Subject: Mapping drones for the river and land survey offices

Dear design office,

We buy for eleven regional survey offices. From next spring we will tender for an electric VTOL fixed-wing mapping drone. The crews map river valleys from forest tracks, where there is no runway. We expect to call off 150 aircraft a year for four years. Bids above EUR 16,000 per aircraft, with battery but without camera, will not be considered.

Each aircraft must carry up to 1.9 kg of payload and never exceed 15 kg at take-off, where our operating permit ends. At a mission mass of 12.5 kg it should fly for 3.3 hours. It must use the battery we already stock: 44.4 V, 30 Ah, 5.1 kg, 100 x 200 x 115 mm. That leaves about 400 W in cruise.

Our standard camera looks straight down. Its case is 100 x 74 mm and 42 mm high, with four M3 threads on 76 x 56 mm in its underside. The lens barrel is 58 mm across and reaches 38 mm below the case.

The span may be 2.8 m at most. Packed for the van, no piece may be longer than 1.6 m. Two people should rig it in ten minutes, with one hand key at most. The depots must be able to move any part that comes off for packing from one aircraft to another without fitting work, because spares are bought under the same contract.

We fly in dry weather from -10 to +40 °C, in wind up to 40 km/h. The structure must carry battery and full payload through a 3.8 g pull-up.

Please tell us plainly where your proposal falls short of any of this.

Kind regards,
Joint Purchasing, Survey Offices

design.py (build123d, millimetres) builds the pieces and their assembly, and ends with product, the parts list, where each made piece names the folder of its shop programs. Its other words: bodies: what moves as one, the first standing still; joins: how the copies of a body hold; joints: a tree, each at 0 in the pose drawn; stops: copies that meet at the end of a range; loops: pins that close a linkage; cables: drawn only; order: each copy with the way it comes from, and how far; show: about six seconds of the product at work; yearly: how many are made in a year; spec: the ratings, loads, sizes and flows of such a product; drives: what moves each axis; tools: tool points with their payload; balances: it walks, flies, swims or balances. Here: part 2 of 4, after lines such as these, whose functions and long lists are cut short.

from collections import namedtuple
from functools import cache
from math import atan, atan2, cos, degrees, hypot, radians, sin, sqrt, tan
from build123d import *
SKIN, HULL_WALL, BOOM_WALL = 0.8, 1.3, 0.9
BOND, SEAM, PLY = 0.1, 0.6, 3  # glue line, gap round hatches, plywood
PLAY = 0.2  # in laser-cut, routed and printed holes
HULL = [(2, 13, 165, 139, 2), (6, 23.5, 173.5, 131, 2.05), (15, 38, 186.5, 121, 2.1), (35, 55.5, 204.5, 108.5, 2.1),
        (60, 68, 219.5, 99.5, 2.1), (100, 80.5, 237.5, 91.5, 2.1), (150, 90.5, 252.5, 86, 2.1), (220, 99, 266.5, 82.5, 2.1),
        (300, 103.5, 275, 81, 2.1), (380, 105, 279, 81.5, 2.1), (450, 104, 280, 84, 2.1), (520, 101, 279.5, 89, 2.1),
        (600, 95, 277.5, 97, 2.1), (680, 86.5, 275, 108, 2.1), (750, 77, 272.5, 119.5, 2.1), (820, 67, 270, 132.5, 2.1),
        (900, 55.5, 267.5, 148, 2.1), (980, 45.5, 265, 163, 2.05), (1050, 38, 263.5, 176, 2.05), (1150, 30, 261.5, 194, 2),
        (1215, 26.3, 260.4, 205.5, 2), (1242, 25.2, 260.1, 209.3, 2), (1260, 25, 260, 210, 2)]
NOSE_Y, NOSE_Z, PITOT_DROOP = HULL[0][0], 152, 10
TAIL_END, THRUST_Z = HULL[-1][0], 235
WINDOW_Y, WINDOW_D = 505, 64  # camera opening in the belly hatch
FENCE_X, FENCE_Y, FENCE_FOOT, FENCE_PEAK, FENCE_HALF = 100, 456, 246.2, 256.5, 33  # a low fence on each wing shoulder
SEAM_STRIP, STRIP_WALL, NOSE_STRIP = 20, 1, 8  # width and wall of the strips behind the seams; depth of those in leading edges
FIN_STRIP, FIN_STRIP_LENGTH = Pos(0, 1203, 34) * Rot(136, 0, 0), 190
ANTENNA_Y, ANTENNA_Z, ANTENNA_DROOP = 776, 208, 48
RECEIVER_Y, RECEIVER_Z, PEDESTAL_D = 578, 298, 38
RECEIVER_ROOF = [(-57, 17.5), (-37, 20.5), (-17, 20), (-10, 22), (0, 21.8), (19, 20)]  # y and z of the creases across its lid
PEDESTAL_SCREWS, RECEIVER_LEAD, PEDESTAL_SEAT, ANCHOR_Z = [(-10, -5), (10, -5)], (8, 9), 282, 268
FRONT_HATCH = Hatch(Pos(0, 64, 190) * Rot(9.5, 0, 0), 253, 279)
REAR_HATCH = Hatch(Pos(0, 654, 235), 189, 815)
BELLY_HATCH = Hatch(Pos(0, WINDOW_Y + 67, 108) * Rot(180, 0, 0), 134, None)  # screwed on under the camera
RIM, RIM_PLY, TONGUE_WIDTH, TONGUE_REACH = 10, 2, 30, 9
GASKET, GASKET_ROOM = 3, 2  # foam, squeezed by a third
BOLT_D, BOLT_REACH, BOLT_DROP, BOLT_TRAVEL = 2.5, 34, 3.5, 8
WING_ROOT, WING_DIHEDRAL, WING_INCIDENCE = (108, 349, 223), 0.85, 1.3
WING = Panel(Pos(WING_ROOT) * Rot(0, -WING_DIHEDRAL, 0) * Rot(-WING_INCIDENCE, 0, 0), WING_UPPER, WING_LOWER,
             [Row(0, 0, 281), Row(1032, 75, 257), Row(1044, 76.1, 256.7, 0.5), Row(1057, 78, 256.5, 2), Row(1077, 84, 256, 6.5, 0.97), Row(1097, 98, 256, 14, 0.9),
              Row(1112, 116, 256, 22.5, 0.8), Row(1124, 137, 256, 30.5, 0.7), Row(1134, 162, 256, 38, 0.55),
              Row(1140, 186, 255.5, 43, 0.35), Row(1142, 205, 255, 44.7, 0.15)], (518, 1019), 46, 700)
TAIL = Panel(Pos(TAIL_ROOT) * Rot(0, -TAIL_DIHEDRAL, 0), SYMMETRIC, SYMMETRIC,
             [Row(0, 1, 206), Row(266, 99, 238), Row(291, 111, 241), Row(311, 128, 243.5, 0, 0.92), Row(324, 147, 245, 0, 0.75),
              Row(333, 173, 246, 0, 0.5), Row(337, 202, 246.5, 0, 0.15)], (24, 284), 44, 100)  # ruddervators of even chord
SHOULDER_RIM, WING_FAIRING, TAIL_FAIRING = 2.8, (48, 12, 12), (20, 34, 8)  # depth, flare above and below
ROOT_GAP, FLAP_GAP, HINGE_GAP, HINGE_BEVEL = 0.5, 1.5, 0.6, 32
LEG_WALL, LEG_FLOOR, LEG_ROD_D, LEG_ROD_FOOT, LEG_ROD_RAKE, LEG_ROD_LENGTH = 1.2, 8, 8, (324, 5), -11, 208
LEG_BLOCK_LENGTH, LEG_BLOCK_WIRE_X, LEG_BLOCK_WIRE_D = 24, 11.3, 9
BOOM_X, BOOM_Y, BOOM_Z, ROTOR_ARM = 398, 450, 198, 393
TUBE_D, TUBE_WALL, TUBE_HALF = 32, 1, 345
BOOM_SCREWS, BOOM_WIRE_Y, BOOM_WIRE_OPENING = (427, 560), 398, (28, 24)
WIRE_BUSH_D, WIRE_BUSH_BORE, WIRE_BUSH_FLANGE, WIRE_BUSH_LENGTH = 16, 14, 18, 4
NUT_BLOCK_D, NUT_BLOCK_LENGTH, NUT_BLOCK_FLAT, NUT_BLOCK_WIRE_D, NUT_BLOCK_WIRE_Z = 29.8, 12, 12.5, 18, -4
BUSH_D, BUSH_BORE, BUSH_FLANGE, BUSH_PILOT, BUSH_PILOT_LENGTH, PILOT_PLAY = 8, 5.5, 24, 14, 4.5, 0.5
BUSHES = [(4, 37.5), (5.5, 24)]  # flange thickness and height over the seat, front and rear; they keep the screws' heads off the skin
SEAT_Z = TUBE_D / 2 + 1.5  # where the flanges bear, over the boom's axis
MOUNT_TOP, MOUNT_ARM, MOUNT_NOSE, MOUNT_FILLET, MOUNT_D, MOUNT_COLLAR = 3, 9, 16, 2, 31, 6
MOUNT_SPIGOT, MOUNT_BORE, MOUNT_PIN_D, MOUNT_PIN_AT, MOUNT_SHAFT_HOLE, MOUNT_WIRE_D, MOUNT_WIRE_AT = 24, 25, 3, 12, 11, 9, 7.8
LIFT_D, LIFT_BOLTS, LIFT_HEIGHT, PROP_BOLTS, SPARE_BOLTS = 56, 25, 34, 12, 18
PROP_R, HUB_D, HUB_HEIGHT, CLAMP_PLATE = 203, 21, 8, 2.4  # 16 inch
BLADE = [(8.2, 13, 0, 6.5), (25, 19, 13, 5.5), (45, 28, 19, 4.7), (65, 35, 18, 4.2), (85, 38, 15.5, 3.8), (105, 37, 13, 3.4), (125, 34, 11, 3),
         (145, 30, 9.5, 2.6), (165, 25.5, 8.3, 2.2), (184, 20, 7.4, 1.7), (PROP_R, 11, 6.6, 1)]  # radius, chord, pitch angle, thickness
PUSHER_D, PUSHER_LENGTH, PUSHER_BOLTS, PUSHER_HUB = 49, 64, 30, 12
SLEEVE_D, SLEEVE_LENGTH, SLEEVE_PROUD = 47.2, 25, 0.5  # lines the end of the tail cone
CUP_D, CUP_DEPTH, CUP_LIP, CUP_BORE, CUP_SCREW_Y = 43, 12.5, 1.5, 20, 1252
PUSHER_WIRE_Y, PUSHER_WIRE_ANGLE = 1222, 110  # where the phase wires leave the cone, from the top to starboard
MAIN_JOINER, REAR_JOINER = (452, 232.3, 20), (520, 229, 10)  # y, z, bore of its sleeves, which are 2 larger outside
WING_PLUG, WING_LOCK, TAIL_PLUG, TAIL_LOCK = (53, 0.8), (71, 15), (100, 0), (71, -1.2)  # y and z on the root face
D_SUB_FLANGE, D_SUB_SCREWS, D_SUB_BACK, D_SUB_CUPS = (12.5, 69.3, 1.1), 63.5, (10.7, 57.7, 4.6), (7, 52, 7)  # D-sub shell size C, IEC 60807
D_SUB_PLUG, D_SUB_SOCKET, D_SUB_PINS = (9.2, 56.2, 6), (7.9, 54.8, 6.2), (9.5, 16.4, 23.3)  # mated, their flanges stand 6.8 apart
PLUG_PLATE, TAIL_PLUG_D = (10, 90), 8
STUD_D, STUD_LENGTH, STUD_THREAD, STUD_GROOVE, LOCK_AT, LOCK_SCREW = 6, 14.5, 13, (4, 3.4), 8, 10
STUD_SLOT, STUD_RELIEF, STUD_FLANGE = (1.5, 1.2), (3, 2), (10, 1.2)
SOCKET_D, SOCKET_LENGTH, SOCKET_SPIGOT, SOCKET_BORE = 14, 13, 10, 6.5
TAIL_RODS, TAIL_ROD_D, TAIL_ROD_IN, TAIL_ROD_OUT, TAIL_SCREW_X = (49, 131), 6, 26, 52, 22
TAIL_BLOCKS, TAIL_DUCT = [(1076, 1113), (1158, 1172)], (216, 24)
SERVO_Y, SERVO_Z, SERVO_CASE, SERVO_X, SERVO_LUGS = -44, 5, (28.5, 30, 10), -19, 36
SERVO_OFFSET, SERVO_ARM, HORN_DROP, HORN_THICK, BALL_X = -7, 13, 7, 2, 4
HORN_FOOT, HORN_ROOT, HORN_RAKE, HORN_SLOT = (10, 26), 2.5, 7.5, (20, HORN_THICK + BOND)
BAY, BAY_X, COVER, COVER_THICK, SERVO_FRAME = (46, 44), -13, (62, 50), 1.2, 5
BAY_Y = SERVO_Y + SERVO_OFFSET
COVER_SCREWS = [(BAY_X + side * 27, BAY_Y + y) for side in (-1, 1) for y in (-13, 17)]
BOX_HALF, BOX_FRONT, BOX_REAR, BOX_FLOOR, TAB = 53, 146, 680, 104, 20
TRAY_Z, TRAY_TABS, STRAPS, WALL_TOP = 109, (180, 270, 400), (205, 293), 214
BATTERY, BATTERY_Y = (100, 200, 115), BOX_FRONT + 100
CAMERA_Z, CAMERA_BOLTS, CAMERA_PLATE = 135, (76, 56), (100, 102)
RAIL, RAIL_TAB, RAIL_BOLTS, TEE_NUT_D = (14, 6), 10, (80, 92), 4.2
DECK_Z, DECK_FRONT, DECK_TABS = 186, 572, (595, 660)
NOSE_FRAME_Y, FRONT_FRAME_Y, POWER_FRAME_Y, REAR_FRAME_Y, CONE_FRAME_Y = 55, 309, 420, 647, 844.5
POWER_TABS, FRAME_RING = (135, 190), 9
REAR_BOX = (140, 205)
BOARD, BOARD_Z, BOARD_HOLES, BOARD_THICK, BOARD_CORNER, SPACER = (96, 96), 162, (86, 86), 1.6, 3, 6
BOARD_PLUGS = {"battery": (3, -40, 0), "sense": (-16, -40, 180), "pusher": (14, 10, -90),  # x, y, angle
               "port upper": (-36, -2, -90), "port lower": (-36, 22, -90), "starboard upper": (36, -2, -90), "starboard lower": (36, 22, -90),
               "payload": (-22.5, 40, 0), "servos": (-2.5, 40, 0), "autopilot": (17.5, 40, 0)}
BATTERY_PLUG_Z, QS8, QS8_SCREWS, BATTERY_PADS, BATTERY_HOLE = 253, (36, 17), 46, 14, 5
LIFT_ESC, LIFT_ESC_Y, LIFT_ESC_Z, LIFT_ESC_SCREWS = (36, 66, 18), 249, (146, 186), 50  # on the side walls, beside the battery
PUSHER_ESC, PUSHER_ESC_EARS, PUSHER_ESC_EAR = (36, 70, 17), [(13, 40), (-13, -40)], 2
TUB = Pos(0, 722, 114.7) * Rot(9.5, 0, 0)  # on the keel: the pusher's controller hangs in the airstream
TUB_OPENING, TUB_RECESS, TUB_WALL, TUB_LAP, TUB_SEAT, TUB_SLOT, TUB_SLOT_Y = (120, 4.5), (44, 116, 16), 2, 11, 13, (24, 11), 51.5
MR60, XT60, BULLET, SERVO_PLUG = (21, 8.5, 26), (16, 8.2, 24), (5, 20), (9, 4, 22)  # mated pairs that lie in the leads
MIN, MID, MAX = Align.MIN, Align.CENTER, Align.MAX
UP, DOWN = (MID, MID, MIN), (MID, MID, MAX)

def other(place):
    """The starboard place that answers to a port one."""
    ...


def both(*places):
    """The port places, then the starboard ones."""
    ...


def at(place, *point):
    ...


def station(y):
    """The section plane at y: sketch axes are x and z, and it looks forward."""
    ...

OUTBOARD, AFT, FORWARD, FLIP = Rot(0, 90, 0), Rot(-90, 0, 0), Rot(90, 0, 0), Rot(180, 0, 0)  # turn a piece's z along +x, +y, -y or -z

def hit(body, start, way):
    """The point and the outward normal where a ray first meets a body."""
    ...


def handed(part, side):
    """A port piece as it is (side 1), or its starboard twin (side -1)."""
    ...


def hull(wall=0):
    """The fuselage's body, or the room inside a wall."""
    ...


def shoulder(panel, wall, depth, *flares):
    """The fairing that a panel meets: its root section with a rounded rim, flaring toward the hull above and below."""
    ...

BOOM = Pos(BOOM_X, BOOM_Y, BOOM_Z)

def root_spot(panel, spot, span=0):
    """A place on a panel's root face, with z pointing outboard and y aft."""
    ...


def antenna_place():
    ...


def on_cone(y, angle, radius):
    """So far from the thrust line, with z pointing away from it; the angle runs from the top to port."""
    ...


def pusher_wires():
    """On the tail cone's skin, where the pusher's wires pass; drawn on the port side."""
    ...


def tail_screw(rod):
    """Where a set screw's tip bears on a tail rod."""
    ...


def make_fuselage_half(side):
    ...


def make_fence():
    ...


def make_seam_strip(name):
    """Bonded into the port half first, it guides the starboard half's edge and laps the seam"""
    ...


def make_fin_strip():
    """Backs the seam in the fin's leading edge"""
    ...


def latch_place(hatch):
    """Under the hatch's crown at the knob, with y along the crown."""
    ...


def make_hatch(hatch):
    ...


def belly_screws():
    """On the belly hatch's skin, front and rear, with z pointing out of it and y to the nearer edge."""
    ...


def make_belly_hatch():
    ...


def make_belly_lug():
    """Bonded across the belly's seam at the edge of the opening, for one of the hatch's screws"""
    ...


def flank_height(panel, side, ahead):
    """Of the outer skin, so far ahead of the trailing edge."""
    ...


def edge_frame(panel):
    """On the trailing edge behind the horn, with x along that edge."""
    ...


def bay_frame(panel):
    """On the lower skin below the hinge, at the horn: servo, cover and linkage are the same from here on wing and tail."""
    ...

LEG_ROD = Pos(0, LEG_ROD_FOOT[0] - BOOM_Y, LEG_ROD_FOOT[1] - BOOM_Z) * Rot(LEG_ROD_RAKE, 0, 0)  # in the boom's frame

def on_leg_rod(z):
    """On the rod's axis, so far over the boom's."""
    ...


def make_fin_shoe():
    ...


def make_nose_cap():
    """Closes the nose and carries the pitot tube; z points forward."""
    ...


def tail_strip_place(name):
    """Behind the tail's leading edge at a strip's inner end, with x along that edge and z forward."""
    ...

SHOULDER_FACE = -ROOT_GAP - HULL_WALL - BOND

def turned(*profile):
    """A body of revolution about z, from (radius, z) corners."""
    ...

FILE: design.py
def stud_profile():
    groove, r = LOCK_AT - SHOULDER_FACE, STUD_D / 2
    (d, width), (core, relief), (flange, thick) = STUD_GROOVE, STUD_RELIEF, STUD_FLANGE
    return [(0, -STUD_THREAD), (1.5, -STUD_THREAD), (2, 0.5 - STUD_THREAD), (2, -relief), (core / 2, -relief), (core / 2, 0),  # M4
            (flange / 2, 0), (flange / 2, thick), (r, thick),
            (r, groove - width / 2), (d / 2, groove - width / 2), (d / 2, groove + width / 2), (r, groove + width / 2), (r, STUD_LENGTH - 1), (r - 1, STUD_LENGTH), (0, STUD_LENGTH)]


def make_lock_stud():
    """Stands out of a shoulder; the lock screw's tip drops into its groove."""
    with BuildPart() as stud:
        add(turned(*stud_profile()))
        with Locations((0, 0, STUD_LENGTH)):
            Box(2 * STUD_D, *STUD_SLOT, align=DOWN, mode=Mode.SUBTRACT)
    return stud.part


def make_lock_socket():
    r, spigot, bore = SOCKET_D / 2, SOCKET_SPIGOT / 2, SOCKET_BORE / 2
    with BuildPart() as socket:
        add(turned((bore + 0.5, 0), (spigot - 0.3, 0), (spigot, 0.3), (spigot, PLY), (r, PLY), (r, SOCKET_LENGTH), (bore, SOCKET_LENGTH), (bore, 0.5)))
        with Locations(Pos(0, 0, LOCK_AT) * AFT):
            Cylinder(1.5, r, align=UP, mode=Mode.SUBTRACT)  # M3
    return socket.part


def bush_profile(k):
    flange, height = BUSHES[k]
    return [(BUSH_BORE / 2, -BUSH_PILOT_LENGTH), (BUSH_PILOT / 2 - 0.5, -BUSH_PILOT_LENGTH), (BUSH_PILOT / 2, 0.5 - BUSH_PILOT_LENGTH), (BUSH_PILOT / 2, 0),
            (BUSH_FLANGE / 2, 0), (BUSH_FLANGE / 2, flange), (BUSH_D / 2, flange), (BUSH_D / 2, height - 0.3), (BUSH_D / 2 - 0.3, height), (BUSH_BORE / 2, height)]


def make_boom_bush(k):
    """Hard point through the wing for a boom screw: its pilot locates the boom, and its flange keeps it from rolling."""
    return turned(*bush_profile(k))


def make_tail_block(k):
    """A bulkhead in the tail cone that takes the tail's rods."""
    front, rear = TAIL_BLOCKS[k]
    with BuildPart() as half:
        add(hull(HULL_WALL + 1.5 * BOND))
        add(shoulder(TAIL, HULL_WALL + 1.5 * BOND, *TAIL_FAIRING))
        with Locations((0, front, 0)):
            Box(60, rear - front, 300, align=MIN, mode=Mode.INTERSECT)
        with Locations(Pos(0, front, TAIL_DUCT[0]) * AFT):
            Cylinder(TAIL_DUCT[1] / 2 + 7 * (k == 0), 100, mode=Mode.SUBTRACT)
        with Locations(root_spot(TAIL, (TAIL_RODS[k], 0))):
            Cylinder((TAIL_ROD_D + PLAY) / 2, TAIL_ROD_IN + 1, align=DOWN, mode=Mode.SUBTRACT)
        with Locations(tail_screw(TAIL_RODS[k])):
            Cylinder(1.7, 6, mode=Mode.SUBTRACT)
            with Locations((0, 0, 1.5)):
                Cylinder(2, 20, align=UP, mode=Mode.SUBTRACT)  # heat-set insert M3
        if k == 0:
            with Locations(root_spot(TAIL, TAIL_LOCK, SHOULDER_FACE)):
                Cylinder(2.5, 2 * 6, mode=Mode.SUBTRACT)  # heat-set insert M4
                Cylinder(2.2, STUD_THREAD + 1, align=DOWN, mode=Mode.SUBTRACT)
        mirror(about=Plane.YZ)
    return half.part


# ---------------------------------------------------------------- servo bays

def make_servo_frame():
    """Bonded inside the lower skin round the bay."""
    with BuildPart() as frame:
        with BuildSketch():
            with Locations((0, 5)):
                RectangleRounded(COVER[0], COVER[1] - 2, 3)
            with Locations((0, -5)):
                RectangleRounded(BAY[0] + 0.6, BAY[1] + 10.6, 3, mode=Mode.SUBTRACT)
            with Locations(*[(x - BAY_X, y - BAY_Y) for x, y in COVER_SCREWS]):
                Circle(0.85, mode=Mode.SUBTRACT)
        extrude(amount=SERVO_FRAME)
    return frame.part


SERVO_SCREWS = [(SERVO_X, BAY_Y + way * SERVO_LUGS / 2) for way in (-1, 1)]


def make_servo_cover(side):
    """Carries the servo on two posts; its arm swings in the slot."""
    seat = Plane.XY.offset(-BOND)  # over the skin's paint
    with BuildPart() as cover:
        with BuildSketch(seat):
            with Locations((BAY_X, BAY_Y)):
                RectangleRounded(*COVER, 4)
            with Locations((0, SERVO_Y)):
                SlotOverall(24, 3.4, rotation=90, mode=Mode.SUBTRACT)
            with Locations(*COVER_SCREWS):
                Circle(1.25, mode=Mode.SUBTRACT)
        extrude(amount=-COVER_THICK)
        with BuildSketch(seat), Locations(*SERVO_SCREWS):
            Circle(2.8)
        extrude(amount=BOND + SERVO_Z - 0.6)
        with Locations(*SERVO_SCREWS):
            Cylinder(0.85, 4 * SERVO_Z, mode=Mode.SUBTRACT)
    return handed(cover.part, side)


def make_horn():
    with BuildPart() as horn:
        with BuildSketch(Plane.YZ):
            front, rear = HORN_FOOT
            Polygon((front, HORN_ROOT + (rear - front) * tan(radians(HORN_RAKE))), (front, -1), (-1, -HORN_DROP + 3.3), (1.3, -HORN_DROP - 3.2), (rear, -1.5), (rear, HORN_ROOT), align=None)
            with Locations((0, -HORN_DROP)):
                Circle(3.5)
                Circle(1, mode=Mode.SUBTRACT)  # M2
        extrude(amount=HORN_THICK / 2, both=True)
    return horn.part


# ---------------------------------------------------------------- inside the booms

TUBE_END = ROTOR_ARM - TUBE_HALF
MOUNT_PINS = [Pos(TUBE_D / 2, end * (TUBE_HALF - MOUNT_PIN_AT), 0) * OUTBOARD for end in (-1, 1)]


def tube_drillings():
    """Place (z out of the tube), diameter and depth of each hole in a boom's tube."""
    holes = [(Pos(0, y - BOOM_Y, TUBE_D / 2), d, 6) for y, d in [(BOOM_WIRE_Y, WIRE_BUSH_D)] + [(y, BUSH_PILOT + PILOT_PLAY) for y in BOOM_SCREWS]]
    return holes + [(on_leg_rod(-TUBE_D / 2) * FLIP, LEG_ROD_D + BOND, 4)] + [(pin, MOUNT_PIN_D, TUBE_D + 2) for pin in MOUNT_PINS]


def make_boom_tube():
    with BuildPart() as tube:
        with BuildSketch(Plane.XZ):
            Circle(TUBE_D / 2)
            Circle(TUBE_D / 2 - TUBE_WALL, mode=Mode.SUBTRACT)
        extrude(amount=TUBE_HALF, both=True)
        for place, d, depth in tube_drillings():
            with Locations(place * Pos(0, 0, 1)):
                Cylinder(d / 2, depth + 1, align=DOWN, mode=Mode.SUBTRACT)
    return tube.part


def make_boom_seat():
    """Bonded on the tube over a nut block: a flat for the bush's flange."""
    with BuildPart() as seat:
        with BuildSketch():
            Circle(BUSH_FLANGE / 2)
            Circle((BUSH_PILOT + PILOT_PLAY) / 2, mode=Mode.SUBTRACT)
        extrude(amount=-10)
        with Locations(Pos(0, 0, -SEAT_Z) * AFT):
            Cylinder(TUBE_D / 2 + BOND, 2 * BUSH_FLANGE, mode=Mode.SUBTRACT)
    return seat.part


LEG_BLOCK = Pos(0, on_leg_rod(0).position.Y, 0) * FORWARD  # in the boom's frame


def make_leg_block():
    """Bonded in the tube: the leg's rod stands on the floor of its hole, and the wires pass at its sides. y points up."""
    with BuildPart() as leg_block:
        with BuildSketch():
            Circle(NUT_BLOCK_D / 2)
            with PolarLocations(LEG_BLOCK_WIRE_X + 5, 2):
                SlotCenterToCenter(10, LEG_BLOCK_WIRE_D, mode=Mode.SUBTRACT)
        extrude(amount=LEG_BLOCK_LENGTH / 2, both=True)
        with Locations(LEG_BLOCK.inverse() * LEG_ROD):
            Cylinder((LEG_ROD_D + PLAY) / 2, LEG_ROD_LENGTH, align=UP, mode=Mode.SUBTRACT)
    return leg_block.part


def make_nut_block():
    """Bonded in the tube under a boom screw: its flat clears the bush's pilot, and the wires pass below the thread. y points up."""
    with BuildPart() as nut_block:
        with BuildSketch():
            Circle(NUT_BLOCK_D / 2)
            with Locations((0, NUT_BLOCK_FLAT)):
                Rectangle(NUT_BLOCK_D, 5, align=(MID, MIN), mode=Mode.SUBTRACT)
        extrude(amount=NUT_BLOCK_LENGTH / 2, both=True)
        with Locations(*[Pos(0, NUT_BLOCK_WIRE_Z, 0) * Rot(0, turn, 0) * Pos(0, 0, NUT_BLOCK_LENGTH / 2) for turn in (0, 180)]):
            CounterSinkHole(NUT_BLOCK_WIRE_D / 2, NUT_BLOCK_WIRE_D / 2 + 0.5, NUT_BLOCK_LENGTH, 90)
        with Locations(AFT):
            Cylinder(2.5, NUT_BLOCK_FLAT, align=UP, mode=Mode.SUBTRACT)  # M5
    return nut_block.part


MOUNT_FACE = Pos(0, MOUNT_TOP, -TUBE_END) * AFT  # under the motor, in the mount's frame


def make_motor_mount():
    """From one bar: a spigot that is bonded and pinned in the tube, a collar that stops on its end, and an arm for the motor. y points up."""
    r, spigot, end = MOUNT_D / 2, TUBE_D / 2 - TUBE_WALL - BOND / 2, -TUBE_END - MOUNT_NOSE
    with BuildPart() as mount:
        add(turned((0, end), (r, end), (r, 0), (spigot, 0), (spigot, MOUNT_SPIGOT - 0.5), (spigot - 0.5, MOUNT_SPIGOT), (MOUNT_BORE / 2, MOUNT_SPIGOT), (MOUNT_BORE / 2, 0), (0, 0)))
        with BuildSketch(Plane.YZ), Locations((MOUNT_TOP + r, -MOUNT_COLLAR), (MOUNT_TOP - MOUNT_ARM - r, -MOUNT_COLLAR)):
            RectangleRounded(2 * r, -2 * end, MOUNT_FILLET, align=(MID, MAX))
        extrude(amount=MOUNT_D, both=True, mode=Mode.SUBTRACT)
        with Locations(MOUNT_FACE):
            Hole(MOUNT_SHAFT_HOLE / 2, MOUNT_ARM + 1)
            with PolarLocations(LIFT_BOLTS / 2, 4, 45):  # 4 x M3 on a 25 mm circle, as on 50 mm outrunners
                Hole(1.7, MOUNT_ARM + 1)
        with Locations((0, MOUNT_WIRE_AT, 0)):
            Cylinder(MOUNT_WIRE_D / 2, MOUNT_COLLAR + 3, align=DOWN, mode=Mode.SUBTRACT)
        with Locations(Pos(0, 0, MOUNT_PIN_AT) * OUTBOARD):
            Cylinder(MOUNT_PIN_D / 2, TUBE_D, mode=Mode.SUBTRACT)  # H7
    return mount.part


# ---------------------------------------------------------------- plywood chassis

def hull_section(plane, margin=1.5 * BOND):
    """The room inside the fuselage where a plane cuts it, in that plane's axes."""
    return plane.to_local_coords(hull(HULL_WALL + margin).intersect(plane).faces()[0])


def slots(length, *centres):
    """For tabs of 3 mm plywood, as a sketch."""
    with BuildSketch() as sketch, Locations(*centres):
        Rectangle(length + PLAY, PLY + PLAY)
    return sketch.sketch


def tongue_slot(hatch, y):
    """Where a hatch's tongue enters the frame whose rear face is at y."""
    top = at(hatch.base, 0, y - hatch.base.position.Y, RIM_PLY).Z + 2 * BOND
    with BuildSketch() as sketch, Locations((0, top)):
        Rectangle(TONGUE_WIDTH + 0.6, 4, align=(MID, MAX))
    return sketch.sketch


def bolt_hole(hatch):
    return 0, at(latch_place(hatch), 0, BOLT_REACH - 2.5, -BOLT_DROP).Z


def keel_relief(y):
    """Cut from a frame's foot, to clear the keel strip."""
    with BuildSketch() as sketch, Locations((0, hit(hull(HULL_WALL), (0, y, 0), (0, 0, 1))[0].Z + STRIP_WALL + 0.8)):
        Rectangle(80, 10, align=(MID, MAX))
    return sketch.sketch


def make_nose_frame():
    with BuildPart() as frame:
        with BuildSketch(Plane.XZ):
            add(hull_section(station(NOSE_FRAME_Y)))
            add(tongue_slot(FRONT_HATCH, NOSE_FRAME_Y + PLY), mode=Mode.SUBTRACT)
            with Locations((0, NOSE_Z + 8)):
                SlotOverall(90, 34, mode=Mode.SUBTRACT)
        extrude(amount=-PLY)
    return frame.part


def make_battery_stop():
    with BuildPart() as frame:
        with BuildSketch(Plane.XZ):
            add(hull_section(station(BOX_FRONT - PLY)))
            with Locations((0, TRAY_Z + PLY + 10)):
                Rectangle(200, 200, align=(MID, MIN), mode=Mode.SUBTRACT)
            add(slots(2 * TAB, (0, TRAY_Z + PLY / 2)), mode=Mode.SUBTRACT)
            add(keel_relief(BOX_FRONT - PLY), mode=Mode.SUBTRACT)
        extrude(amount=-PLY)
    return frame.part


def make_front_frame():
    """Its opening passes the battery, and the lift controllers and their wires on each side; the battery's socket sits above."""
    with BuildPart() as frame:
        with BuildSketch(Plane.XZ):
            add(hull_section(station(FRONT_FRAME_Y)))
            with BuildSketch(mode=Mode.SUBTRACT):
                add(hull_section(station(FRONT_FRAME_Y), FRAME_RING))
                with Locations((0, TRAY_Z + 9)):
                    Rectangle(220, LIFT_ESC_Z[1] + LIFT_ESC[0] / 2 - TRAY_Z - 7, align=(MID, MIN), mode=Mode.INTERSECT)
                with Locations((0, BOX_FLOOR - BOND)):
                    Rectangle(2 * (BOX_HALF + PLY + BOND), BATTERY[2] + 22, align=(MID, MIN))
            with Locations((0, BATTERY_PLUG_Z)):
                Rectangle(QS8[0] + PLAY, QS8[1] + PLAY, mode=Mode.SUBTRACT)
                with GridLocations(QS8_SCREWS, 0, 2, 1):
                    Circle(1.7, mode=Mode.SUBTRACT)
            with Locations(bolt_hole(FRONT_HATCH)):
                Circle(BOLT_D / 2 + 0.35, mode=Mode.SUBTRACT)
            add(keel_relief(FRONT_FRAME_Y), mode=Mode.SUBTRACT)
        extrude(amount=-PLY)
    return frame.part


def make_rear_frame():
    low, high = REAR_BOX
    with BuildPart() as frame:
        with BuildSketch(Plane.XZ):
            add(hull_section(station(REAR_FRAME_Y + PLY)))
            with Locations((0, (low + high) / 2)):
                Rectangle(2 * (BOX_HALF + PLY + BOND), high - low + PLAY, mode=Mode.SUBTRACT)
            with Locations((0, high)):
                RectangleRounded(96, 40, 10, mode=Mode.SUBTRACT)
            with Locations((0, 123), (0, 255)):
                SlotOverall(50, 16, mode=Mode.SUBTRACT)
            add(tongue_slot(REAR_HATCH, REAR_FRAME_Y + PLY), mode=Mode.SUBTRACT)
        extrude(amount=-PLY)
    return frame.part

def make_cone_frame():
    with BuildPart() as frame:
        with BuildSketch(Plane.XZ):
            add(hull_section(station(CONE_FRAME_Y + PLY)))
            add(slots(2 * TAB, (0, DECK_Z + PLY / 2)), mode=Mode.SUBTRACT)
            with Locations((0, 222)):
                SlotOverall(76, 46, mode=Mode.SUBTRACT)
            with Locations((0, 166)):
                SlotOverall(56, 26, mode=Mode.SUBTRACT)
            with Locations(bolt_hole(REAR_HATCH)):
                Circle(BOLT_D / 2 + 0.35, mode=Mode.SUBTRACT)
        extrude(amount=-PLY)
    return frame.part


def make_side_wall():
    """Hangs the battery, camera and avionics from the joiners' sleeves."""
    low, high = REAR_BOX
    with BuildPart() as wall:
        with BuildSketch(Plane.YZ):
            Polygon((BOX_FRONT, BOX_FLOOR + 4), (BOX_FRONT + 20, BOX_FLOOR), (485, BOX_FLOOR), (580, low), (BOX_REAR, low), (BOX_REAR, high),
                    (580, high), (545, 244), (445, 254), (430, 248), (POWER_FRAME_Y, WALL_TOP), (205, WALL_TOP), (BOX_FRONT, 150), align=None)
            add(slots(TAB, *[(y, TRAY_Z + PLY / 2) for y in TRAY_TABS], *[(y, DECK_Z + PLY / 2) for y in DECK_TABS]), mode=Mode.SUBTRACT)
            with Locations((WINDOW_Y, CAMERA_Z + PLY + RAIL[1] / 2)), GridLocations(RAIL_BOLTS[1], 0, 2, 1):
                Rectangle(RAIL_TAB + PLAY, RAIL[1] + PLAY, mode=Mode.SUBTRACT)
            for y, z, d in (MAIN_JOINER, REAR_JOINER):
                with Locations((y, z)):
                    Circle((d + 2 + PLAY) / 2, mode=Mode.SUBTRACT)
            with Locations(*[(POWER_FRAME_Y + PLY / 2, z) for z in POWER_TABS]):
                Rectangle(PLY + PLAY, TAB + PLAY, mode=Mode.SUBTRACT)
            with Locations(*[(LIFT_ESC_Y, z) for z in LIFT_ESC_Z]):
                SlotOverall(34, 24, mode=Mode.SUBTRACT)
                with GridLocations(LIFT_ESC_SCREWS, 0, 2, 1):
                    Circle(1.7, mode=Mode.SUBTRACT)
            for y, z, length, height in ((186, 142, 40, 34), (313, 162, 36, 70), (378, 162, 56, 74), (500, 178, 100, 44), (608, 163, 50, 22)):
                with Locations((y, z)):
                    RectangleRounded(length, height, 10, mode=Mode.SUBTRACT)
        extrude(amount=PLY / 2, both=True)
    return wall.part


BOARD_SCREWS = [(sx * BOARD_HOLES[0] / 2, sy * BOARD_HOLES[1] / 2) for sx in (-1, 1) for sy in (-1, 1)]
CAMERA_SCREWS = [(sx * CAMERA_BOLTS[0] / 2, sy * CAMERA_BOLTS[1] / 2) for sx in (-1, 1) for sy in (-1, 1)]
RAIL_SCREWS = [(sx * RAIL_BOLTS[0] / 2, sy * RAIL_BOLTS[1] / 2) for sy in (-1, 1) for sx in (-1, 1)]


def make_battery_tray():
    with BuildPart() as tray:
        with BuildSketch():
            with Locations((0, BOX_FRONT)):
                Rectangle(2 * BOX_HALF, POWER_FRAME_Y + PLY - BOX_FRONT, align=(MID, MIN))
                Rectangle(2 * TAB, 2 * PLY)
            with Locations(*[(0, y) for y in TRAY_TABS]):
                Rectangle(2 * (BOX_HALF + PLY), TAB)
            with Locations(*[(side * BOX_HALF, y) for side in (-1, 1) for y in STRAPS]):
                Rectangle(2 * BOX_HALF - BATTERY[0], 22, mode=Mode.SUBTRACT)
            with Locations((0, 178), (0, 250), (0, 290), (0, 385)):
                SlotOverall(66, 24, mode=Mode.SUBTRACT)
        extrude(amount=PLY)
    return tray.part


def make_power_frame():
    """Holds the power board upright behind the battery, with its screws, plugs and fuses toward the front hatch."""
    with BuildPart() as frame:
        with BuildSketch(Plane.XZ):
            with Locations((0, BOARD_Z)):
                Rectangle(2 * BOX_HALF, 2 * (BOARD_Z - TRAY_Z - PLY))
                RectangleRounded(72, 68, 10, mode=Mode.SUBTRACT)
                with Locations(*BOARD_SCREWS):
                    Circle(1.7, mode=Mode.SUBTRACT)
            with GridLocations(2 * BOX_HALF, 0, 2, 1), Locations(*[(0, z) for z in POWER_TABS]):
                Rectangle(2 * PLY, TAB)
        extrude(amount=-PLY)
    return frame.part


def make_camera_plate():
    """Drops out through the belly with the camera on it."""
    with BuildPart() as plate:
        with BuildSketch():
            RectangleRounded(*CAMERA_PLATE, 4)
            Circle(30, mode=Mode.SUBTRACT)
            with Locations(*CAMERA_SCREWS, *RAIL_SCREWS):
                Circle(1.7, mode=Mode.SUBTRACT)
        extrude(amount=PLY)
    return plate.part


def make_camera_rail():
    with BuildPart() as rail:
        with BuildSketch():
            Rectangle(2 * BOX_HALF, RAIL[0])
            Rectangle(2 * (BOX_HALF + PLY), RAIL_TAB)
            with GridLocations(RAIL_BOLTS[0], 0, 2, 1):
                Circle(TEE_NUT_D / 2, mode=Mode.SUBTRACT)
        extrude(amount=RAIL[1])
    return rail.part


def make_deck():
    with BuildPart() as deck:
        with BuildSketch():
            Polygon((-BOX_HALF, DECK_FRONT), (BOX_HALF, DECK_FRONT), (BOX_HALF, 740), (38, CONE_FRAME_Y), (-38, CONE_FRAME_Y), (-BOX_HALF, 740), align=None)
            with Locations(*[(0, y) for y in DECK_TABS]):
                Rectangle(2 * (BOX_HALF + PLY), TAB)
            with Locations((0, CONE_FRAME_Y)):
                Rectangle(2 * TAB, 2 * PLY)
            with Locations((-39, 735), (39, 735)):
                SlotOverall(44, 14, rotation=90, mode=Mode.SUBTRACT)
            with Locations((0, 610)):
                RectangleRounded(76, 48, 10, mode=Mode.SUBTRACT)
        extrude(amount=PLY)
    return deck.part


def hatch_rim(hatch, height, short):
    """A strip inside the skin along a hatch's front and sides, at a height over its base plane."""
    room = hull_section(Plane(hatch.base * Pos(0, 0, height)))
    with BuildSketch() as opening:
        add(room.moved(Pos(RIM, 0)))
        add(room.moved(Pos(-RIM, 0)), mode=Mode.INTERSECT)
        with Locations((0, RIM + 2)):
            Rectangle(220, 400, align=(MID, MIN), mode=Mode.INTERSECT)
    with BuildSketch(mode=Mode.PRIVATE) as rim:
        add(room)
        with Locations((0, 0.5)):
            Rectangle(220, hatch.length - short, align=(MID, MIN), mode=Mode.INTERSECT)
        add(opening.sketch, mode=Mode.SUBTRACT)
    return rim.sketch


def make_sill(hatch):
    with BuildPart() as sill:
        with BuildSketch(Plane.XY.offset(-GASKET_ROOM)):
            add(hatch_rim(hatch, -GASKET_ROOM, 7))
        extrude(amount=-PLY)
    return sill.part


def make_gasket(hatch):
    """At its free thickness. It holds the hatch tight on tongue and bolt; the fuselage is vented, not sealed."""
    with BuildPart() as gasket:
        with BuildSketch(Plane.XY.offset(-GASKET_ROOM)):
            add(hatch_rim(hatch, RIM_PLY, 16))
        extrude(amount=GASKET)
    return gasket.part


def make_hatch_frame(hatch):
    with BuildPart() as frame:
        with BuildSketch():
            add(hatch_rim(hatch, RIM_PLY, 16))
            RectangleRounded(TONGUE_WIDTH, 2 * TONGUE_REACH, 3)
        extrude(amount=RIM_PLY)
    return frame.part


def make_power_board():
    with BuildPart() as board:
        with BuildSketch():
            RectangleRounded(*BOARD, BOARD_CORNER)
            with Locations(*BOARD_SCREWS):
                Circle(1.6, mode=Mode.SUBTRACT)
            with Locations(BOARD_PLUGS["battery"][:2]), Locations((0, 0), (BATTERY_PADS, 0)):
                Circle(BATTERY_HOLE / 2, mode=Mode.SUBTRACT)  # for the battery's leads
        extrude(amount=BOARD_THICK)
    return board.part


# ---------------------------------------------------------------- fittings on the fuselage

def make_pedestal():
    with BuildPart() as pedestal:
        with Locations((0, 0, RECEIVER_Z)):
            Cylinder(PEDESTAL_D / 2, 30, align=DOWN)
        add(hull().moved(Pos(0, -RECEIVER_Y, BOND)), mode=Mode.SUBTRACT)
        with Locations(*[(x, y, PEDESTAL_SEAT) for x, y in PEDESTAL_SCREWS]):
            Cylinder(1.65, 30, mode=Mode.SUBTRACT)
            Cylinder(3.5, 30, align=UP, mode=Mode.SUBTRACT)
        with Locations((*RECEIVER_LEAD, PEDESTAL_SEAT)):
            Cylinder(3, 60, mode=Mode.SUBTRACT)
    return pedestal.part


def make_anchor():
    """Takes the pedestal's screws inside the fuselage"""
    with BuildPart() as anchor:
        with BuildSketch(Plane.XY.offset(ANCHOR_Z)):
            RectangleRounded(32, 32, 5)
            with Locations(*PEDESTAL_SCREWS):
                Circle(1.15, mode=Mode.SUBTRACT)
            with Locations(RECEIVER_LEAD):
                Circle(3, mode=Mode.SUBTRACT)
        extrude(amount=15)
        add(hull(HULL_WALL + BOND).moved(Pos(0, -RECEIVER_Y, 0)), mode=Mode.INTERSECT)
    return anchor.part


CUP_TAPS = [Rot(0, 0, angle) * Pos(CUP_D / 2, 0, CUP_SCREW_Y - TAIL_END - SLEEVE_PROUD) * OUTBOARD for angle in range(45, 360, 90)]


def make_pusher_sleeve():
    """Bonded across the seam in the end of the tail cone: it takes thrust and screw heads, and keeps the motor's heat from the skin. z points aft."""
    r, bore = SLEEVE_D / 2, CUP_D / 2 + BOND / 2
    with BuildPart() as sleeve:
        add(turned((bore + 0.4, 0), (r, 0), (r, -SLEEVE_LENGTH), (bore, -SLEEVE_LENGTH), (bore, -0.4)))
        with Locations(*CUP_TAPS):
            Hole(1.7, 4)
    return sleeve.part


def make_pusher_mount():
    """A plug in the sleeve, with a lip that bears on its end; z points aft."""
    r = CUP_D / 2
    with BuildPart() as cup:
        add(turned((CUP_BORE / 2, CUP_LIP), (CUP_BORE / 2, -CUP_DEPTH), (r - 0.5, -CUP_DEPTH), (r, 0.5 - CUP_DEPTH), (r, 0), (HULL[-1][1], 0), (HULL[-1][1], CUP_LIP)))
        with PolarLocations(PUSHER_BOLTS / 2, 4):  # 4 x M4 on a 30 mm circle, as on 41 mm outrunners
            Hole(2.25)
        with Locations(*CUP_TAPS):
            Hole(1.5, (CUP_D - CUP_BORE) / 2 + 1)  # M3
    return cup.part


# ---------------------------------------------------------------- bought: motors and propellers

def make_lift_stator():
    with BuildPart() as stator:
        add(turned((3.05, 0), (23, 0), (24, 1), (24, 6), (9, 6), (9, 9), (23.5, 9), (23.5, 22), (9, 22), (9, 23.5), (3.05, 23.5)))
        with Locations((0, 0, 9)), PolarLocations(20, 24):
            Box(9, 1.4, 13, align=UP, mode=Mode.SUBTRACT)
        with PolarLocations(LIFT_BOLTS / 2, 4, 45):
            Cylinder(1.5, 6, align=UP, mode=Mode.SUBTRACT)
    return stator.part


def make_lift_rotor():
    r = LIFT_D / 2
    return turned((0, 0.5), (3, 0.5), (3, 23.6), (24, 23.6), (24, 7), (r, 7), (r, 26), (0, 26))


def make_lift_cap():
    r = LIFT_D / 2
    with BuildPart() as cap:
        add(turned((0, 26), (r, 26), (r, 30), (r - 2, 32), (20, 32.6), (19.5, 32), (12, 32.6), (12, LIFT_HEIGHT), (3, LIFT_HEIGHT), (3, LIFT_HEIGHT + 5.5), (2.5, LIFT_HEIGHT + 6), (0, LIFT_HEIGHT + 6)))
        for circle, start in ((PROP_BOLTS, 0), (SPARE_BOLTS, 45)):
            with Locations((0, 0, LIFT_HEIGHT)), PolarLocations(circle / 2, 4, start):
                Cylinder(1.5, 7, align=DOWN, mode=Mode.SUBTRACT)
    return cap.part


def blade(hand, pitch=1.0, chord=1.0):
    """One blade along +y; hand 1 lifts when it turns anticlockwise."""
    sections = []
    for radius, width, angle, thick in BLADE:
        plane = Plane(Pos(0, radius, 0) * Rot(0, hand * angle * pitch, 0) * Rot(90, 0, 0) * Pos(hand * 0.12 * (width - 15), 0, 0))
        sections.append(Wire([Edge.make_ellipse(width * chord / 2, thick / 2, plane, start, start + 180) for start in (0, 180)]))
    return Solid.make_loft(sections)


def make_lift_propeller(hand):
    with BuildPart() as propeller:
        Cylinder(HUB_D / 2, HUB_HEIGHT, align=UP)
        with Locations((0, 0, HUB_HEIGHT / 2)), PolarLocations(0, 2):
            add(blade(1))
        Cylinder(3.05, 40, mode=Mode.SUBTRACT)  # 6 mm bore and two M3 on a 12 mm circle
        with PolarLocations(PROP_BOLTS / 2, 2, 90):
            Cylinder(1.6, 40, mode=Mode.SUBTRACT)
    return handed(propeller.part, hand)


def make_propeller_plate():
    with BuildPart() as plate:
        with BuildSketch():
            SlotOverall(25.5, 13.5, rotation=90)
            with PolarLocations(PROP_BOLTS / 2, 2, 90):
                Circle(1.6, mode=Mode.SUBTRACT)
        extrude(amount=CLAMP_PLATE)
    return plate.part


def make_pusher_stator():
    with BuildPart() as stator:
        add(turned((3.05, 0), (PUSHER_D / 2, 0), (PUSHER_D / 2, 8), (8, 8), (8, 13), (20.5, 13), (20.5, 43), (8, 43), (8, 47), (3.05, 47)))
        with Locations((0, 0, 13)), PolarLocations(17, 12):
            Box(9, 2, 30, align=UP, mode=Mode.SUBTRACT)
        with PolarLocations(PUSHER_BOLTS / 2, 4):
            Cylinder(2, 7, align=UP, mode=Mode.SUBTRACT)
    return stator.part


def make_pusher_rotor():
    r, end = PUSHER_D / 2, PUSHER_LENGTH + PUSHER_HUB + 13
    with BuildPart() as rotor:
        add(turned((0, 0.5), (3, 0.5), (3, 47.1), (21, 47.1), (21, 9), (r, 9), (r, 50), (r - 5, 57), (13, 58), (12, PUSHER_LENGTH), (4, PUSHER_LENGTH), (4, end), (0, end)))
        with Locations((0, 0, 46)), PolarLocations(17, 6):
            Cylinder(3, 14, align=UP, mode=Mode.SUBTRACT)
    return rotor.part


def make_pusher_propeller():
    with BuildPart() as propeller:
        Cylinder(13, PUSHER_HUB, align=UP)
        with Locations((0, 0, PUSHER_HUB / 2)), PolarLocations(0, 2):
            add(blade(-1, 1.7, 0.95))
        Cylinder(4.05, 40, mode=Mode.SUBTRACT)
    return propeller.part


# ---------------------------------------------------------------- bought: servos, latches, plugs and electronics

def make_servo_case():
    """The output's axis is z, and the arm lies in the plane z = 0."""
    length, width, thick = SERVO_CASE
    with BuildPart() as case:
        with Locations((0, SERVO_OFFSET, SERVO_X)):
            Box(thick, width, length)
            fillet(case.edges().filter_by(Axis.Z), 1)
            Box(1.2, SERVO_LUGS + 6, 9)
            with Locations(*[Pos(0, way * SERVO_LUGS / 2, 0) * OUTBOARD for way in (-1, 1)]):
                Cylinder(1.2, 3, mode=Mode.SUBTRACT)
        with Locations((0, 0, -2)):
            Cylinder(3.5, 4, align=DOWN)
            Cylinder(2.55, 9, align=DOWN, mode=Mode.SUBTRACT)
    return case.part


def make_servo_arm():
    with BuildPart() as arm:
        with BuildSketch():
            Circle(3.8)
            SlotCenterPoint((0, SERVO_ARM / 2), (0, SERVO_ARM), 5)
            with Locations((0, SERVO_ARM)):
                Circle(1, mode=Mode.SUBTRACT)
        extrude(amount=HORN_THICK / 2, both=True)
        Cylinder(2.5, 10.9, align=DOWN)
    return arm.part


ROD_RISE = SERVO_ARM - SERVO_Z - HORN_DROP
ROD_LENGTH = hypot(SERVO_Y, ROD_RISE)


def make_pushrod():
    with BuildPart() as rod:
        with Locations(AFT):
            Cylinder(1, ROD_LENGTH, align=UP)
            with Locations((0, 0, 7), (0, 0, ROD_LENGTH - 7)):
                Cylinder(1.7, 11)
        with Locations(OUTBOARD, Pos(0, ROD_LENGTH, 0) * OUTBOARD):
            Cylinder(3, 2.4)
            Cylinder(1.3, 4, mode=Mode.SUBTRACT)
            Sphere(2.05, mode=Mode.SUBTRACT)
    return rod.part


def make_ball_stud():
    with BuildPart() as stud:
        add(turned((0, -HORN_THICK), (1, -HORN_THICK), (1, 0), (2, 0), (2, 0.8), (1.1, 0.8), (1.1, 2), (0, 2)))
        with Locations((0, 0, BALL_X - HORN_THICK / 2)):
            Sphere(2)
    return stud.part


def make_latch_body():
    with BuildPart() as body:
        with Locations((0, 3, 0)):
            Box(8, 34, 6.5, align=DOWN)
        with Locations(Pos(0, -13, -BOLT_DROP) * AFT):
            Cylinder(BOLT_D / 2 + 0.05, 40, align=UP, mode=Mode.SUBTRACT)
        with BuildSketch(), Locations((0, -BOLT_TRAVEL / 2)):
            SlotOverall(BOLT_TRAVEL + BOLT_D + 0.1, BOLT_D + 0.1, rotation=90)
        extrude(amount=-BOLT_DROP, mode=Mode.SUBTRACT)
    return body.part


def make_latch_bolt():
    with BuildPart() as bolt:
        with Locations(Pos(0, -4, -BOLT_DROP) * AFT):
            add(turned((0, 0), (BOLT_D / 2, 0), (BOLT_D / 2, BOLT_REACH + 3.4), (0.6, BOLT_REACH + 4), (0, BOLT_REACH + 4)))
        with Locations((0, 0, -BOLT_DROP)):
            Cylinder(BOLT_D / 2 - 0.02, 14, align=UP)
    return bolt.part


def block(x, y, z, r=2):
    """A case with rounded upright edges, standing on z = 0."""
    with BuildPart() as case:
        with BuildSketch():
            RectangleRounded(x, y, r)
        extrude(amount=z)
    return case.part


def d_shell(width, length, height):
    """A D-shaped prism, long along y, standing on z = 0."""
    with BuildPart() as shell:
        with BuildSketch() as outline:
            Trapezoid(length + 0.7, width, 80, rotation=90)
            fillet(outline.vertices(), 2.4)
        extrude(amount=height)
    return shell.part


PLUG_FACE, SOCKET_FACE = 2 * PLY, SHOULDER_FACE + D_SUB_FLANGE[2]  # of the two flanges, from the wing's root face


def make_root_connector(plug):
    """D-sub 13W6, a contact for each phase of both lift motors and seven small ones: the wing's plug, or the shoulder's socket. It mates along z."""
    thick = D_SUB_FLANGE[2]
    with BuildPart() as shell:
        with Locations((0, 0, -thick)):
            add(block(*D_SUB_FLANGE))
            add(block(*D_SUB_BACK).moved(Pos(0, 0, -D_SUB_BACK[2])))
            add(block(*D_SUB_CUPS).moved(Pos(0, 0, -D_SUB_BACK[2] - D_SUB_CUPS[2])))
        add(d_shell(*(D_SUB_PLUG if plug else D_SUB_SOCKET)))
        if plug:
            add(d_shell(D_SUB_SOCKET[0] + PLAY, D_SUB_SOCKET[1] + PLAY, D_SUB_PLUG[2]), mode=Mode.SUBTRACT)
        with GridLocations(0, D_SUB_SCREWS, 1, 2):
            if plug:
                Cylinder(2.5, thick + 3, align=DOWN)  # clinch nuts
            Hole(1.5 if plug else 1.6, 5)
    return shell.part


def make_keyed(profile, radius, depth, plug):
    """A round connector; its nose, or its recess, has a flat that keys it."""
    with BuildPart() as key:
        Cylinder(radius, abs(depth), align=UP if depth > 0 else DOWN)
        split(bisect_by=station(radius - 0.6), keep=Keep.TOP)
    with BuildPart() as shell:
        add(turned(*profile))
        add(key.part, mode=Mode.ADD if plug else Mode.SUBTRACT)
    return shell.part


def make_tail_connector(plug):
    r, face = TAIL_PLUG_D / 2 - BOND, -ROOT_GAP - HULL_WALL
    if plug:
        return make_keyed([(0, 0), (r, 0), (r, PLY), (5.2, PLY), (5.2, PLY + 1), (r, PLY + 1), (r, 9), (0, 9)], 2.5, -5, True)
    return make_keyed([(0, -10), (r, -10), (r, face - 1), (5.2, face - 1), (5.2, face), (r, face), (r, -ROOT_GAP), (0, -ROOT_GAP)], 2.65, -5.5, False)


def make_lead_connector(width, thick, length):
    """A plug in its socket, along z."""
    with BuildPart() as pair:
        add(block(width, thick, length, thick / 3).moved(Pos(0, 0, -length / 2)))
        Box(2 * width, 2 * thick, 0.6, mode=Mode.SUBTRACT)
        Box(width - 2, thick - 2, 0.6)
    return pair.part


def make_bullet():
    """A plug in its socket, in shrink sleeves."""
    r, half = BULLET[0] / 2, BULLET[1] / 2
    return turned((0, -half), (r - 0.5, -half), (r, 2 - half), (r, half - 2), (r - 0.5, half), (0, half))


def make_battery_connector(plug):
    """The battery's plug, or the panel socket in the front frame; z points forward."""
    with BuildPart() as shell:
        if plug:
            add(block(*QS8, 24).moved(Pos(0, 0, 4)))
            add(block(QS8[0] - 4, QS8[1] - 4, 10).moved(Pos(0, 0, -6)))
            with Locations((0, 0, 12), (0, 0, 17), (0, 0, 22)), GridLocations(QS8[0], 0, 2, 1):  # grip
                Box(2, QS8[1], 2, mode=Mode.SUBTRACT)
        else:
            add(block(*QS8, 26).moved(Pos(0, 0, -22)))
            add(block(QS8_SCREWS + 8, QS8[1], 6).moved(Pos(0, 0, -PLY - 6)))
            with GridLocations(QS8_SCREWS, 0, 2, 1):
                Hole(1.5)
            add(block(QS8[0] - 3.9, QS8[1] - 3.9, 11).moved(Pos(0, 0, -6.5)), mode=Mode.SUBTRACT)
    return shell.part


def finned(width, length, height):
    with BuildPart() as case:
        add(block(width, length, height))
        with Locations((0, 0, height)), GridLocations(4, 0, 8, 1):
            Box(2, length, 5, align=DOWN, mode=Mode.SUBTRACT)
    return case.part


def make_lift_controller():
    with BuildPart() as controller:
        add(finned(*LIFT_ESC))
        with GridLocations(0, LIFT_ESC_SCREWS, 1, 2):
            Cylinder(1.5, 6, align=UP, mode=Mode.SUBTRACT)
    return controller.part


def make_pusher_controller():
    with BuildPart() as controller:
        add(finned(*PUSHER_ESC))
        with BuildSketch():
            for x, y in PUSHER_ESC_EARS:
                SlotCenterPoint((x, 0.9 * y), (x, y), 8)
            with Locations(*PUSHER_ESC_EARS):
                Circle(1.6, mode=Mode.SUBTRACT)
        extrude(amount=PUSHER_ESC_EAR)
    return controller.part


def make_battery():
    with BuildPart() as pack:
        Box(*BATTERY, align=UP)
        fillet(pack.edges(), 3)
    return pack.part


def make_strap():
    with BuildPart() as strap:
        with BuildSketch(Plane.XZ), Locations((0, (BATTERY[2] + PLY) / 2)):
            RectangleRounded(BATTERY[0] + 2.4, BATTERY[2] + PLY + 2.4, 1.2)
            Rectangle(BATTERY[0], BATTERY[2] + PLY, mode=Mode.SUBTRACT)
        extrude(amount=10, both=True)
    return strap.part


def make_camera():
    with BuildPart() as camera:
        add(block(100, 74, 42, 5))
        add(turned((0, -34), (22, -34), (22, -38), (28, -38), (28, -12), (29, -12), (29, 0), (0, 0)))
        with Locations(*CAMERA_SCREWS):
            Cylinder(1.5, 7, align=UP, mode=Mode.SUBTRACT)
    return camera.part


def make_autopilot():
    with BuildPart() as pilot:
        add(block(50, 76, 13, 3))
        add(block(38, 38, 31, 3))
        with Locations((0, 0, 13)), GridLocations(15.5, 60, 3, 2):
            Box(13, 4, 5, align=DOWN, mode=Mode.SUBTRACT)
    return pilot.part


def make_receiver():
    """Satellite receiver and compass, with the arming button on its port side."""
    with BuildPart() as case:
        with BuildSketch() as plan, Locations((0, -19)):
            Rectangle(56, 74)
            fillet(plan.vertices().group_by(Axis.Y)[0], 26)
            fillet(plan.vertices().group_by(Axis.Y)[-1], 7)
        extrude(amount=RECEIVER_ROOF[3][1])
        fillet(case.faces().sort_by(Axis.Z)[-1].edges(), 5)
        with BuildSketch(Plane.YZ):
            Polygon(*RECEIVER_ROOF, (RECEIVER_ROOF[-1][0], 30), (RECEIVER_ROOF[0][0], 30), align=None)
        extrude(amount=30, both=True, mode=Mode.SUBTRACT)
        with BuildSketch(Plane.XY.offset(7)):
            Rectangle(70, 130)
            add(Face(plan.sketch.wire().offset_2d(-0.7)), mode=Mode.SUBTRACT)
        extrude(amount=0.8, mode=Mode.SUBTRACT)
        with Locations(Pos(26, -24, 3.5) * OUTBOARD):
            Cylinder(2.5, 9, align=UP)
    return case.part


def make_pitot():
    return turned((0, -20), (3, -20), (3, 0.2), (6, 0.2), (6, 3), (4, 7), (2.8, 8), (2.8, 68), (1, 78), (0.6, 78), (0.6, 70), (0, 70))


def make_antenna_socket():
    """SMA bulkhead jack, 1/4-36."""
    inner = -HULL_WALL - 0.15
    return turned((0, -12), (2.5, -12), (2.5, inner - 2), (4.5, inner - 2), (4.5, inner), (3.175, inner), (3.175, 8), (0, 8))


def make_antenna():
    """A whip with a knuckle, hanging out and down; y points to the floor."""
    with BuildPart() as whip:
        add(turned((3.175, 0.1), (6.5, 0.1), (6.5, 11), (4.5, 12), (4.5, 32), (0, 32), (0, 8.5), (3.175, 8.5)))
        with Locations((0, 0, 32)):
            Sphere(5.5)
            with Locations(Rot(-ANTENNA_DROOP, 0, 0)):
                add(turned((0, 0), (4.5, 0), (4.5, 55), (2.8, 66), (2.2, 165), (1.2, 167), (0, 167)))
    return whip.part


# ---------------------------------------------------------------- bought: tubes and fasteners

def pipe(outer, inner, length):
    """Stands on z = 0."""
    return turned((inner / 2, 0), (outer / 2, 0), (outer / 2, length), (inner / 2, length))


def shank(d, length, point=None):
    return [(0, -length), (0.38 * d if point is None else 0.2, -length), (d / 2, (point or 0.12 * d) - length), (d / 2, 0)]


def screw(d, length, head, key):
    """A screw with a socket: head is its outline from the bearing face up."""
    with BuildPart() as body:
        add(turned(*shank(d, length), *head, (0, head[-1][1])))
        with BuildSketch(Plane.XY.offset(head[-1][1])):
            RegularPolygon(key / 2, 6, major_radius=False)
        extrude(amount=-0.55 * head[-1][1], mode=Mode.SUBTRACT)
    return body.part


def cap_screw(d, length):
    r = {3: 2.75, 4: 3.5}[d]
    return screw(d, length, [(r, 0), (r, 0.9 * d), (0.9 * r, d)], {3: 2.5, 4: 3}[d])


def button_screw(length):
    return screw(3, length, [(2.85, 0), (2.85, 0.3), (2.4, 1.1), (1.4, 1.65)], 2)


def set_screw(length):
    with BuildPart() as body:
        add(turned(*shank(3, length), (0, 0)))
        with BuildSketch():
            RegularPolygon(0.75, 6, major_radius=False)
        extrude(amount=-2.3, mode=Mode.SUBTRACT)
    return body.part


def tapping_screw(d, length):
    r, high = 0.95 * d, 0.83 * d
    with BuildPart() as body:
        add(turned(*shank(d, length, 0.8 * d), (r, 0), (r, 0.58 * high), (0.66 * r, high), (0, high)))
        with Locations((0, 0, high)), PolarLocations(0, 2, 0, 180):
            Box(d, 0.22 * d, high, mode=Mode.SUBTRACT)
    return body.part


def thumb_screw(d, length, head_d, height):
    r = head_d / 2
    with BuildPart() as body:
        add(turned(*shank(d, length), (r, 0), (r, 0.25 * height), (0.75 * r, 0.3 * height), (0.75 * r, 0.45 * height), (r, 0.5 * height), (r, height - 0.6), (r - 0.6, height), (0, height)))
        with Locations((0, 0, 0.5 * height)), PolarLocations(r, 16):
            Box(0.7, 0.7, height, rotation=(0, 0, 45), align=UP, mode=Mode.SUBTRACT)
    return body.part


def nut(d, flats, height, collar=0):
    with BuildPart() as body:
        with BuildSketch():
            RegularPolygon(flats / 2, 6, major_radius=False)
        extrude(amount=height)
        if collar:
            Cylinder(0.46 * flats, collar, align=UP)
        Cylinder(d / 2, 30, mode=Mode.SUBTRACT)
    return body.part


def make_dowel(d, length):
    return turned((0, 0), (0.4 * d, 0), (d / 2, 0.1 * d), (d / 2, length - 0.1 * d), (0.4 * d, length), (0, length))


def make_tee_nut():
    """Without its prongs."""
    return turned((1.5, 1), (1.5, -5), (TEE_NUT_D / 2, -5), (TEE_NUT_D / 2, 0), (5, 0), (5, 1))


def make_standoff():
    with BuildPart() as standoff:
        with BuildSketch():
            RegularPolygon(2.75, 6, major_radius=False)
        extrude(amount=SPACER)
        add(turned(*shank(3, 8), (0, 0)))
        with Locations((0, 0, 1)):
            Cylinder(1.5, SPACER, align=UP, mode=Mode.SUBTRACT)
    return standoff.part


def make_wire_bush():
    """Lines a hole that phase wires pass."""
    r, bore, flange = (WIRE_BUSH_D - BOND) / 2, WIRE_BUSH_BORE / 2, WIRE_BUSH_FLANGE / 2
    return turned((bore + 0.5, 0.8), (flange, 0.8), (flange, 0), (r, 0), (r, -WIRE_BUSH_LENGTH), (bore, -WIRE_BUSH_LENGTH), (bore, 0.3))


# ---------------------------------------------------------------- where the copies stand

NOSE = Pos(0, NOSE_Y - BOND, NOSE_Z) * Rot(90, 0, 0)
CUP = Pos(0, TAIL_END + SLEEVE_PROUD, THRUST_Z) * AFT
PUSHER = CUP * Pos(0, 0, CUP_LIP)
BOOM_ENDS = [BOOM * Pos(0, -ROTOR_ARM, 0), BOOM * Pos(0, ROTOR_ARM, 0) * Rot(0, 0, 180)]
MOTORS = [end * Pos(0, 0, MOUNT_TOP) for end in both(*BOOM_ENDS)]  # port front, port rear, starboard front, starboard rear
MOUNTS = [end * Pos(0, TUBE_END, 0) * AFT * Rot(0, 0, 180) for end in both(*BOOM_ENDS)]
ROTORS = ["port front rotor", "port rear rotor", "starboard front rotor", "starboard rear rotor"]
SURFACES = ["port aileron", "port ruddervator", "starboard aileron", "starboard ruddervator"]
BAYS = [panel.place * bay_frame(panel) for panel in (WING, TAIL)]
SERVOS = [bay * Pos(0, SERVO_Y, SERVO_Z) * OUTBOARD for bay in BAYS]
ARM_BALLS = [bay * Pos(BALL_X, SERVO_Y, SERVO_Z - SERVO_ARM) for bay in BAYS]
HORN_BALLS = [bay * Pos(BALL_X, 0, -HORN_DROP) for bay in BAYS]
HINGES = [panel.place * edge_frame(panel) * Pos(0, -panel.flap_chord, flank_height(panel, 1, panel.flap_chord) - 0.3) for panel in (WING, TAIL)]
LOCKS = [(WING, WING_LOCK), (TAIL, TAIL_LOCK)]
BOARD_PLACE = Pos(0, POWER_FRAME_Y - SPACER, BOARD_Z) * FORWARD * Rot(0, 0, 180)
DECK_TOP, AUTOPILOT_Y, RADIO_Y, REGULATOR, REGULATOR_X, REGULATOR_Y, PAYLOAD_REGULATOR_Y = DECK_Z + PLY, 700, 785, (22, 45, 10), 39.5, 683, 830
BATTERY_SOCKET = Pos(0, FRONT_FRAME_Y, BATTERY_PLUG_Z) * FORWARD
LIFT_ESCS = [Pos(BOX_HALF + PLY, LIFT_ESC_Y, z) * OUTBOARD for z in LIFT_ESC_Z]
PUSHER_ESC_PLACE = TUB * Pos(0, 0, TUB_SEAT) * FLIP
ROOT_SCREWS = [root_spot(WING, (WING_PLUG[0] + way * D_SUB_SCREWS / 2, WING_PLUG[1])) for way in (-1, 1)]
CONE_BUSH = other(pusher_wires())

# Connectors that lie in the leads, with z along them
ESC_PAIRS = [Pos(83.5, LIFT_ESC_Y, z) * AFT * Rot(0, 0, 90) for z in LIFT_ESC_Z]
BOOM_PAIRS = [root_spot(WING, (BOOM_WIRE_Y - WING_ROOT[1], z), 259) * Rot(0, 0, 90) for z in (-3, 6.2)]  # they pull out of the wing's opening
PUSHER_PAIR, SUPPLY_PAIR = Pos(0, 818, 166) * AFT, Pos(0, 610, 166) * AFT
SERVO_PAIRS = [BAYS[0] * Pos(-58, BAY_Y, 7.8) * OUTBOARD * Rot(0, 0, 90), TAIL.place * Pos(55, 119, 0) * AFT * Rot(0, 0, 90)]
TREFOIL = [Vector(-0.87, 0, 0.5), Vector(0, 0, -1), Vector(0.87, 0, 0.5)]  # three wires along y
MOTOR_BULLETS = [Pos(Vector(0, TUBE_END + 24, 6.5) + 3.3 * spot) * AFT for spot in TREFOIL]  # from a boom's end
PUSHER_BULLETS = [on_cone(PUSHER_WIRE_Y + 22, -PUSHER_WIRE_ANGLE, 39) * Pos(5.8 * k, 0, 0) * AFT for k in (-1, 0, 1)]
LUGS = [place * Pos(0, 0, -HULL_WALL - 1.5 * BOND) for place in belly_screws()]
SLEEVE_HALF = WING_ROOT[0] - 0.9


def copies(places, part):
    return [place * part for place in places]


def skin_place(panel, face):
    return panel.place * Pos(0, 0, face * BOND / 2)


def bolt_circle(place, d, count, start):
    return [place * spot for spot in PolarLocations(d / 2, count, start).locations]


def tail_strips(name):
    """The port strip, and the same one turned over for starboard."""
    place = TAIL.place * tail_strip_place(name)
    return [place, other(place) * Rot(0, 0, 180)]

def antenna_frame():
    plane = Plane(antenna_place())
    return Plane(plane.origin, x_dir=Vector(0, 0, -1).cross(plane.z_dir), z_dir=plane.z_dir).location


if __name__ == "__main__":
    assembly = Compound(children=[
        Pos() * make_fuselage_half(1),  # Fuselage port-1
        Pos() * make_fuselage_half(-1),  # Fuselage starboard-1
        NOSE * make_nose_cap(),  # Nose cap-1
        NOSE * Rot(PITOT_DROOP, 0, 0) * make_pitot(),  # Pitot tube-1
        Pos() * make_fin_shoe(),  # Fin shoe-1
        Pos() * make_seam_strip("Front keel strip"),  # Front keel strip-1
        Pos() * make_seam_strip("Rear keel strip"),  # Rear keel strip-1
        Pos() * make_seam_strip("Front roof strip"),  # Front roof strip-1
        Pos() * make_seam_strip("Rear roof strip"),  # Rear roof strip-1
        FIN_STRIP * make_fin_strip(),  # Fin strip-1
        *copies([Pos(side * FENCE_X, FENCE_Y, 0) for side in (1, -1)], make_fence()),  # Shoulder fence
        FRONT_HATCH.base * make_hatch(FRONT_HATCH),  # Front hatch-1
        FRONT_HATCH.base * make_hatch_frame(FRONT_HATCH),  # Front hatch frame-1
        FRONT_HATCH.base * make_gasket(FRONT_HATCH),  # Front gasket-1
        FRONT_HATCH.base * make_sill(FRONT_HATCH),  # Front sill-1
        REAR_HATCH.base * make_hatch(REAR_HATCH),  # Rear hatch-1
        REAR_HATCH.base * make_hatch_frame(REAR_HATCH),  # Rear hatch frame-1
        REAR_HATCH.base * make_gasket(REAR_HATCH),  # Rear gasket-1
        REAR_HATCH.base * make_sill(REAR_HATCH),  # Rear sill-1
        BELLY_HATCH.base * make_belly_hatch(),  # Belly hatch-1
        *copies(LUGS, make_belly_lug()),  # Belly lug
        *copies([lug * Pos(0, 0, -BOND) for lug in LUGS], pipe(4, 3, -4)),  # Belly insert
        *copies([place * Pos(0, 0, BOND) for place in belly_screws()], button_screw(6)),  # Belly screw
        *copies(map(latch_place, (FRONT_HATCH, REAR_HATCH)), make_latch_body()),  # Latch body
        *copies(map(latch_place, (FRONT_HATCH, REAR_HATCH)), make_latch_bolt()),  # Latch bolt
        Pos(0, NOSE_FRAME_Y, 0) * make_nose_frame(),  # Nose frame-1
        Pos(0, BOX_FRONT - PLY, 0) * make_battery_stop(),  # Battery stop-1
        Pos(0, FRONT_FRAME_Y, 0) * make_front_frame(),  # Front frame-1
        Pos(0, POWER_FRAME_Y, 0) * make_power_frame(),  # Power frame-1
        Pos(0, REAR_FRAME_Y, 0) * make_rear_frame(),  # Rear frame-1
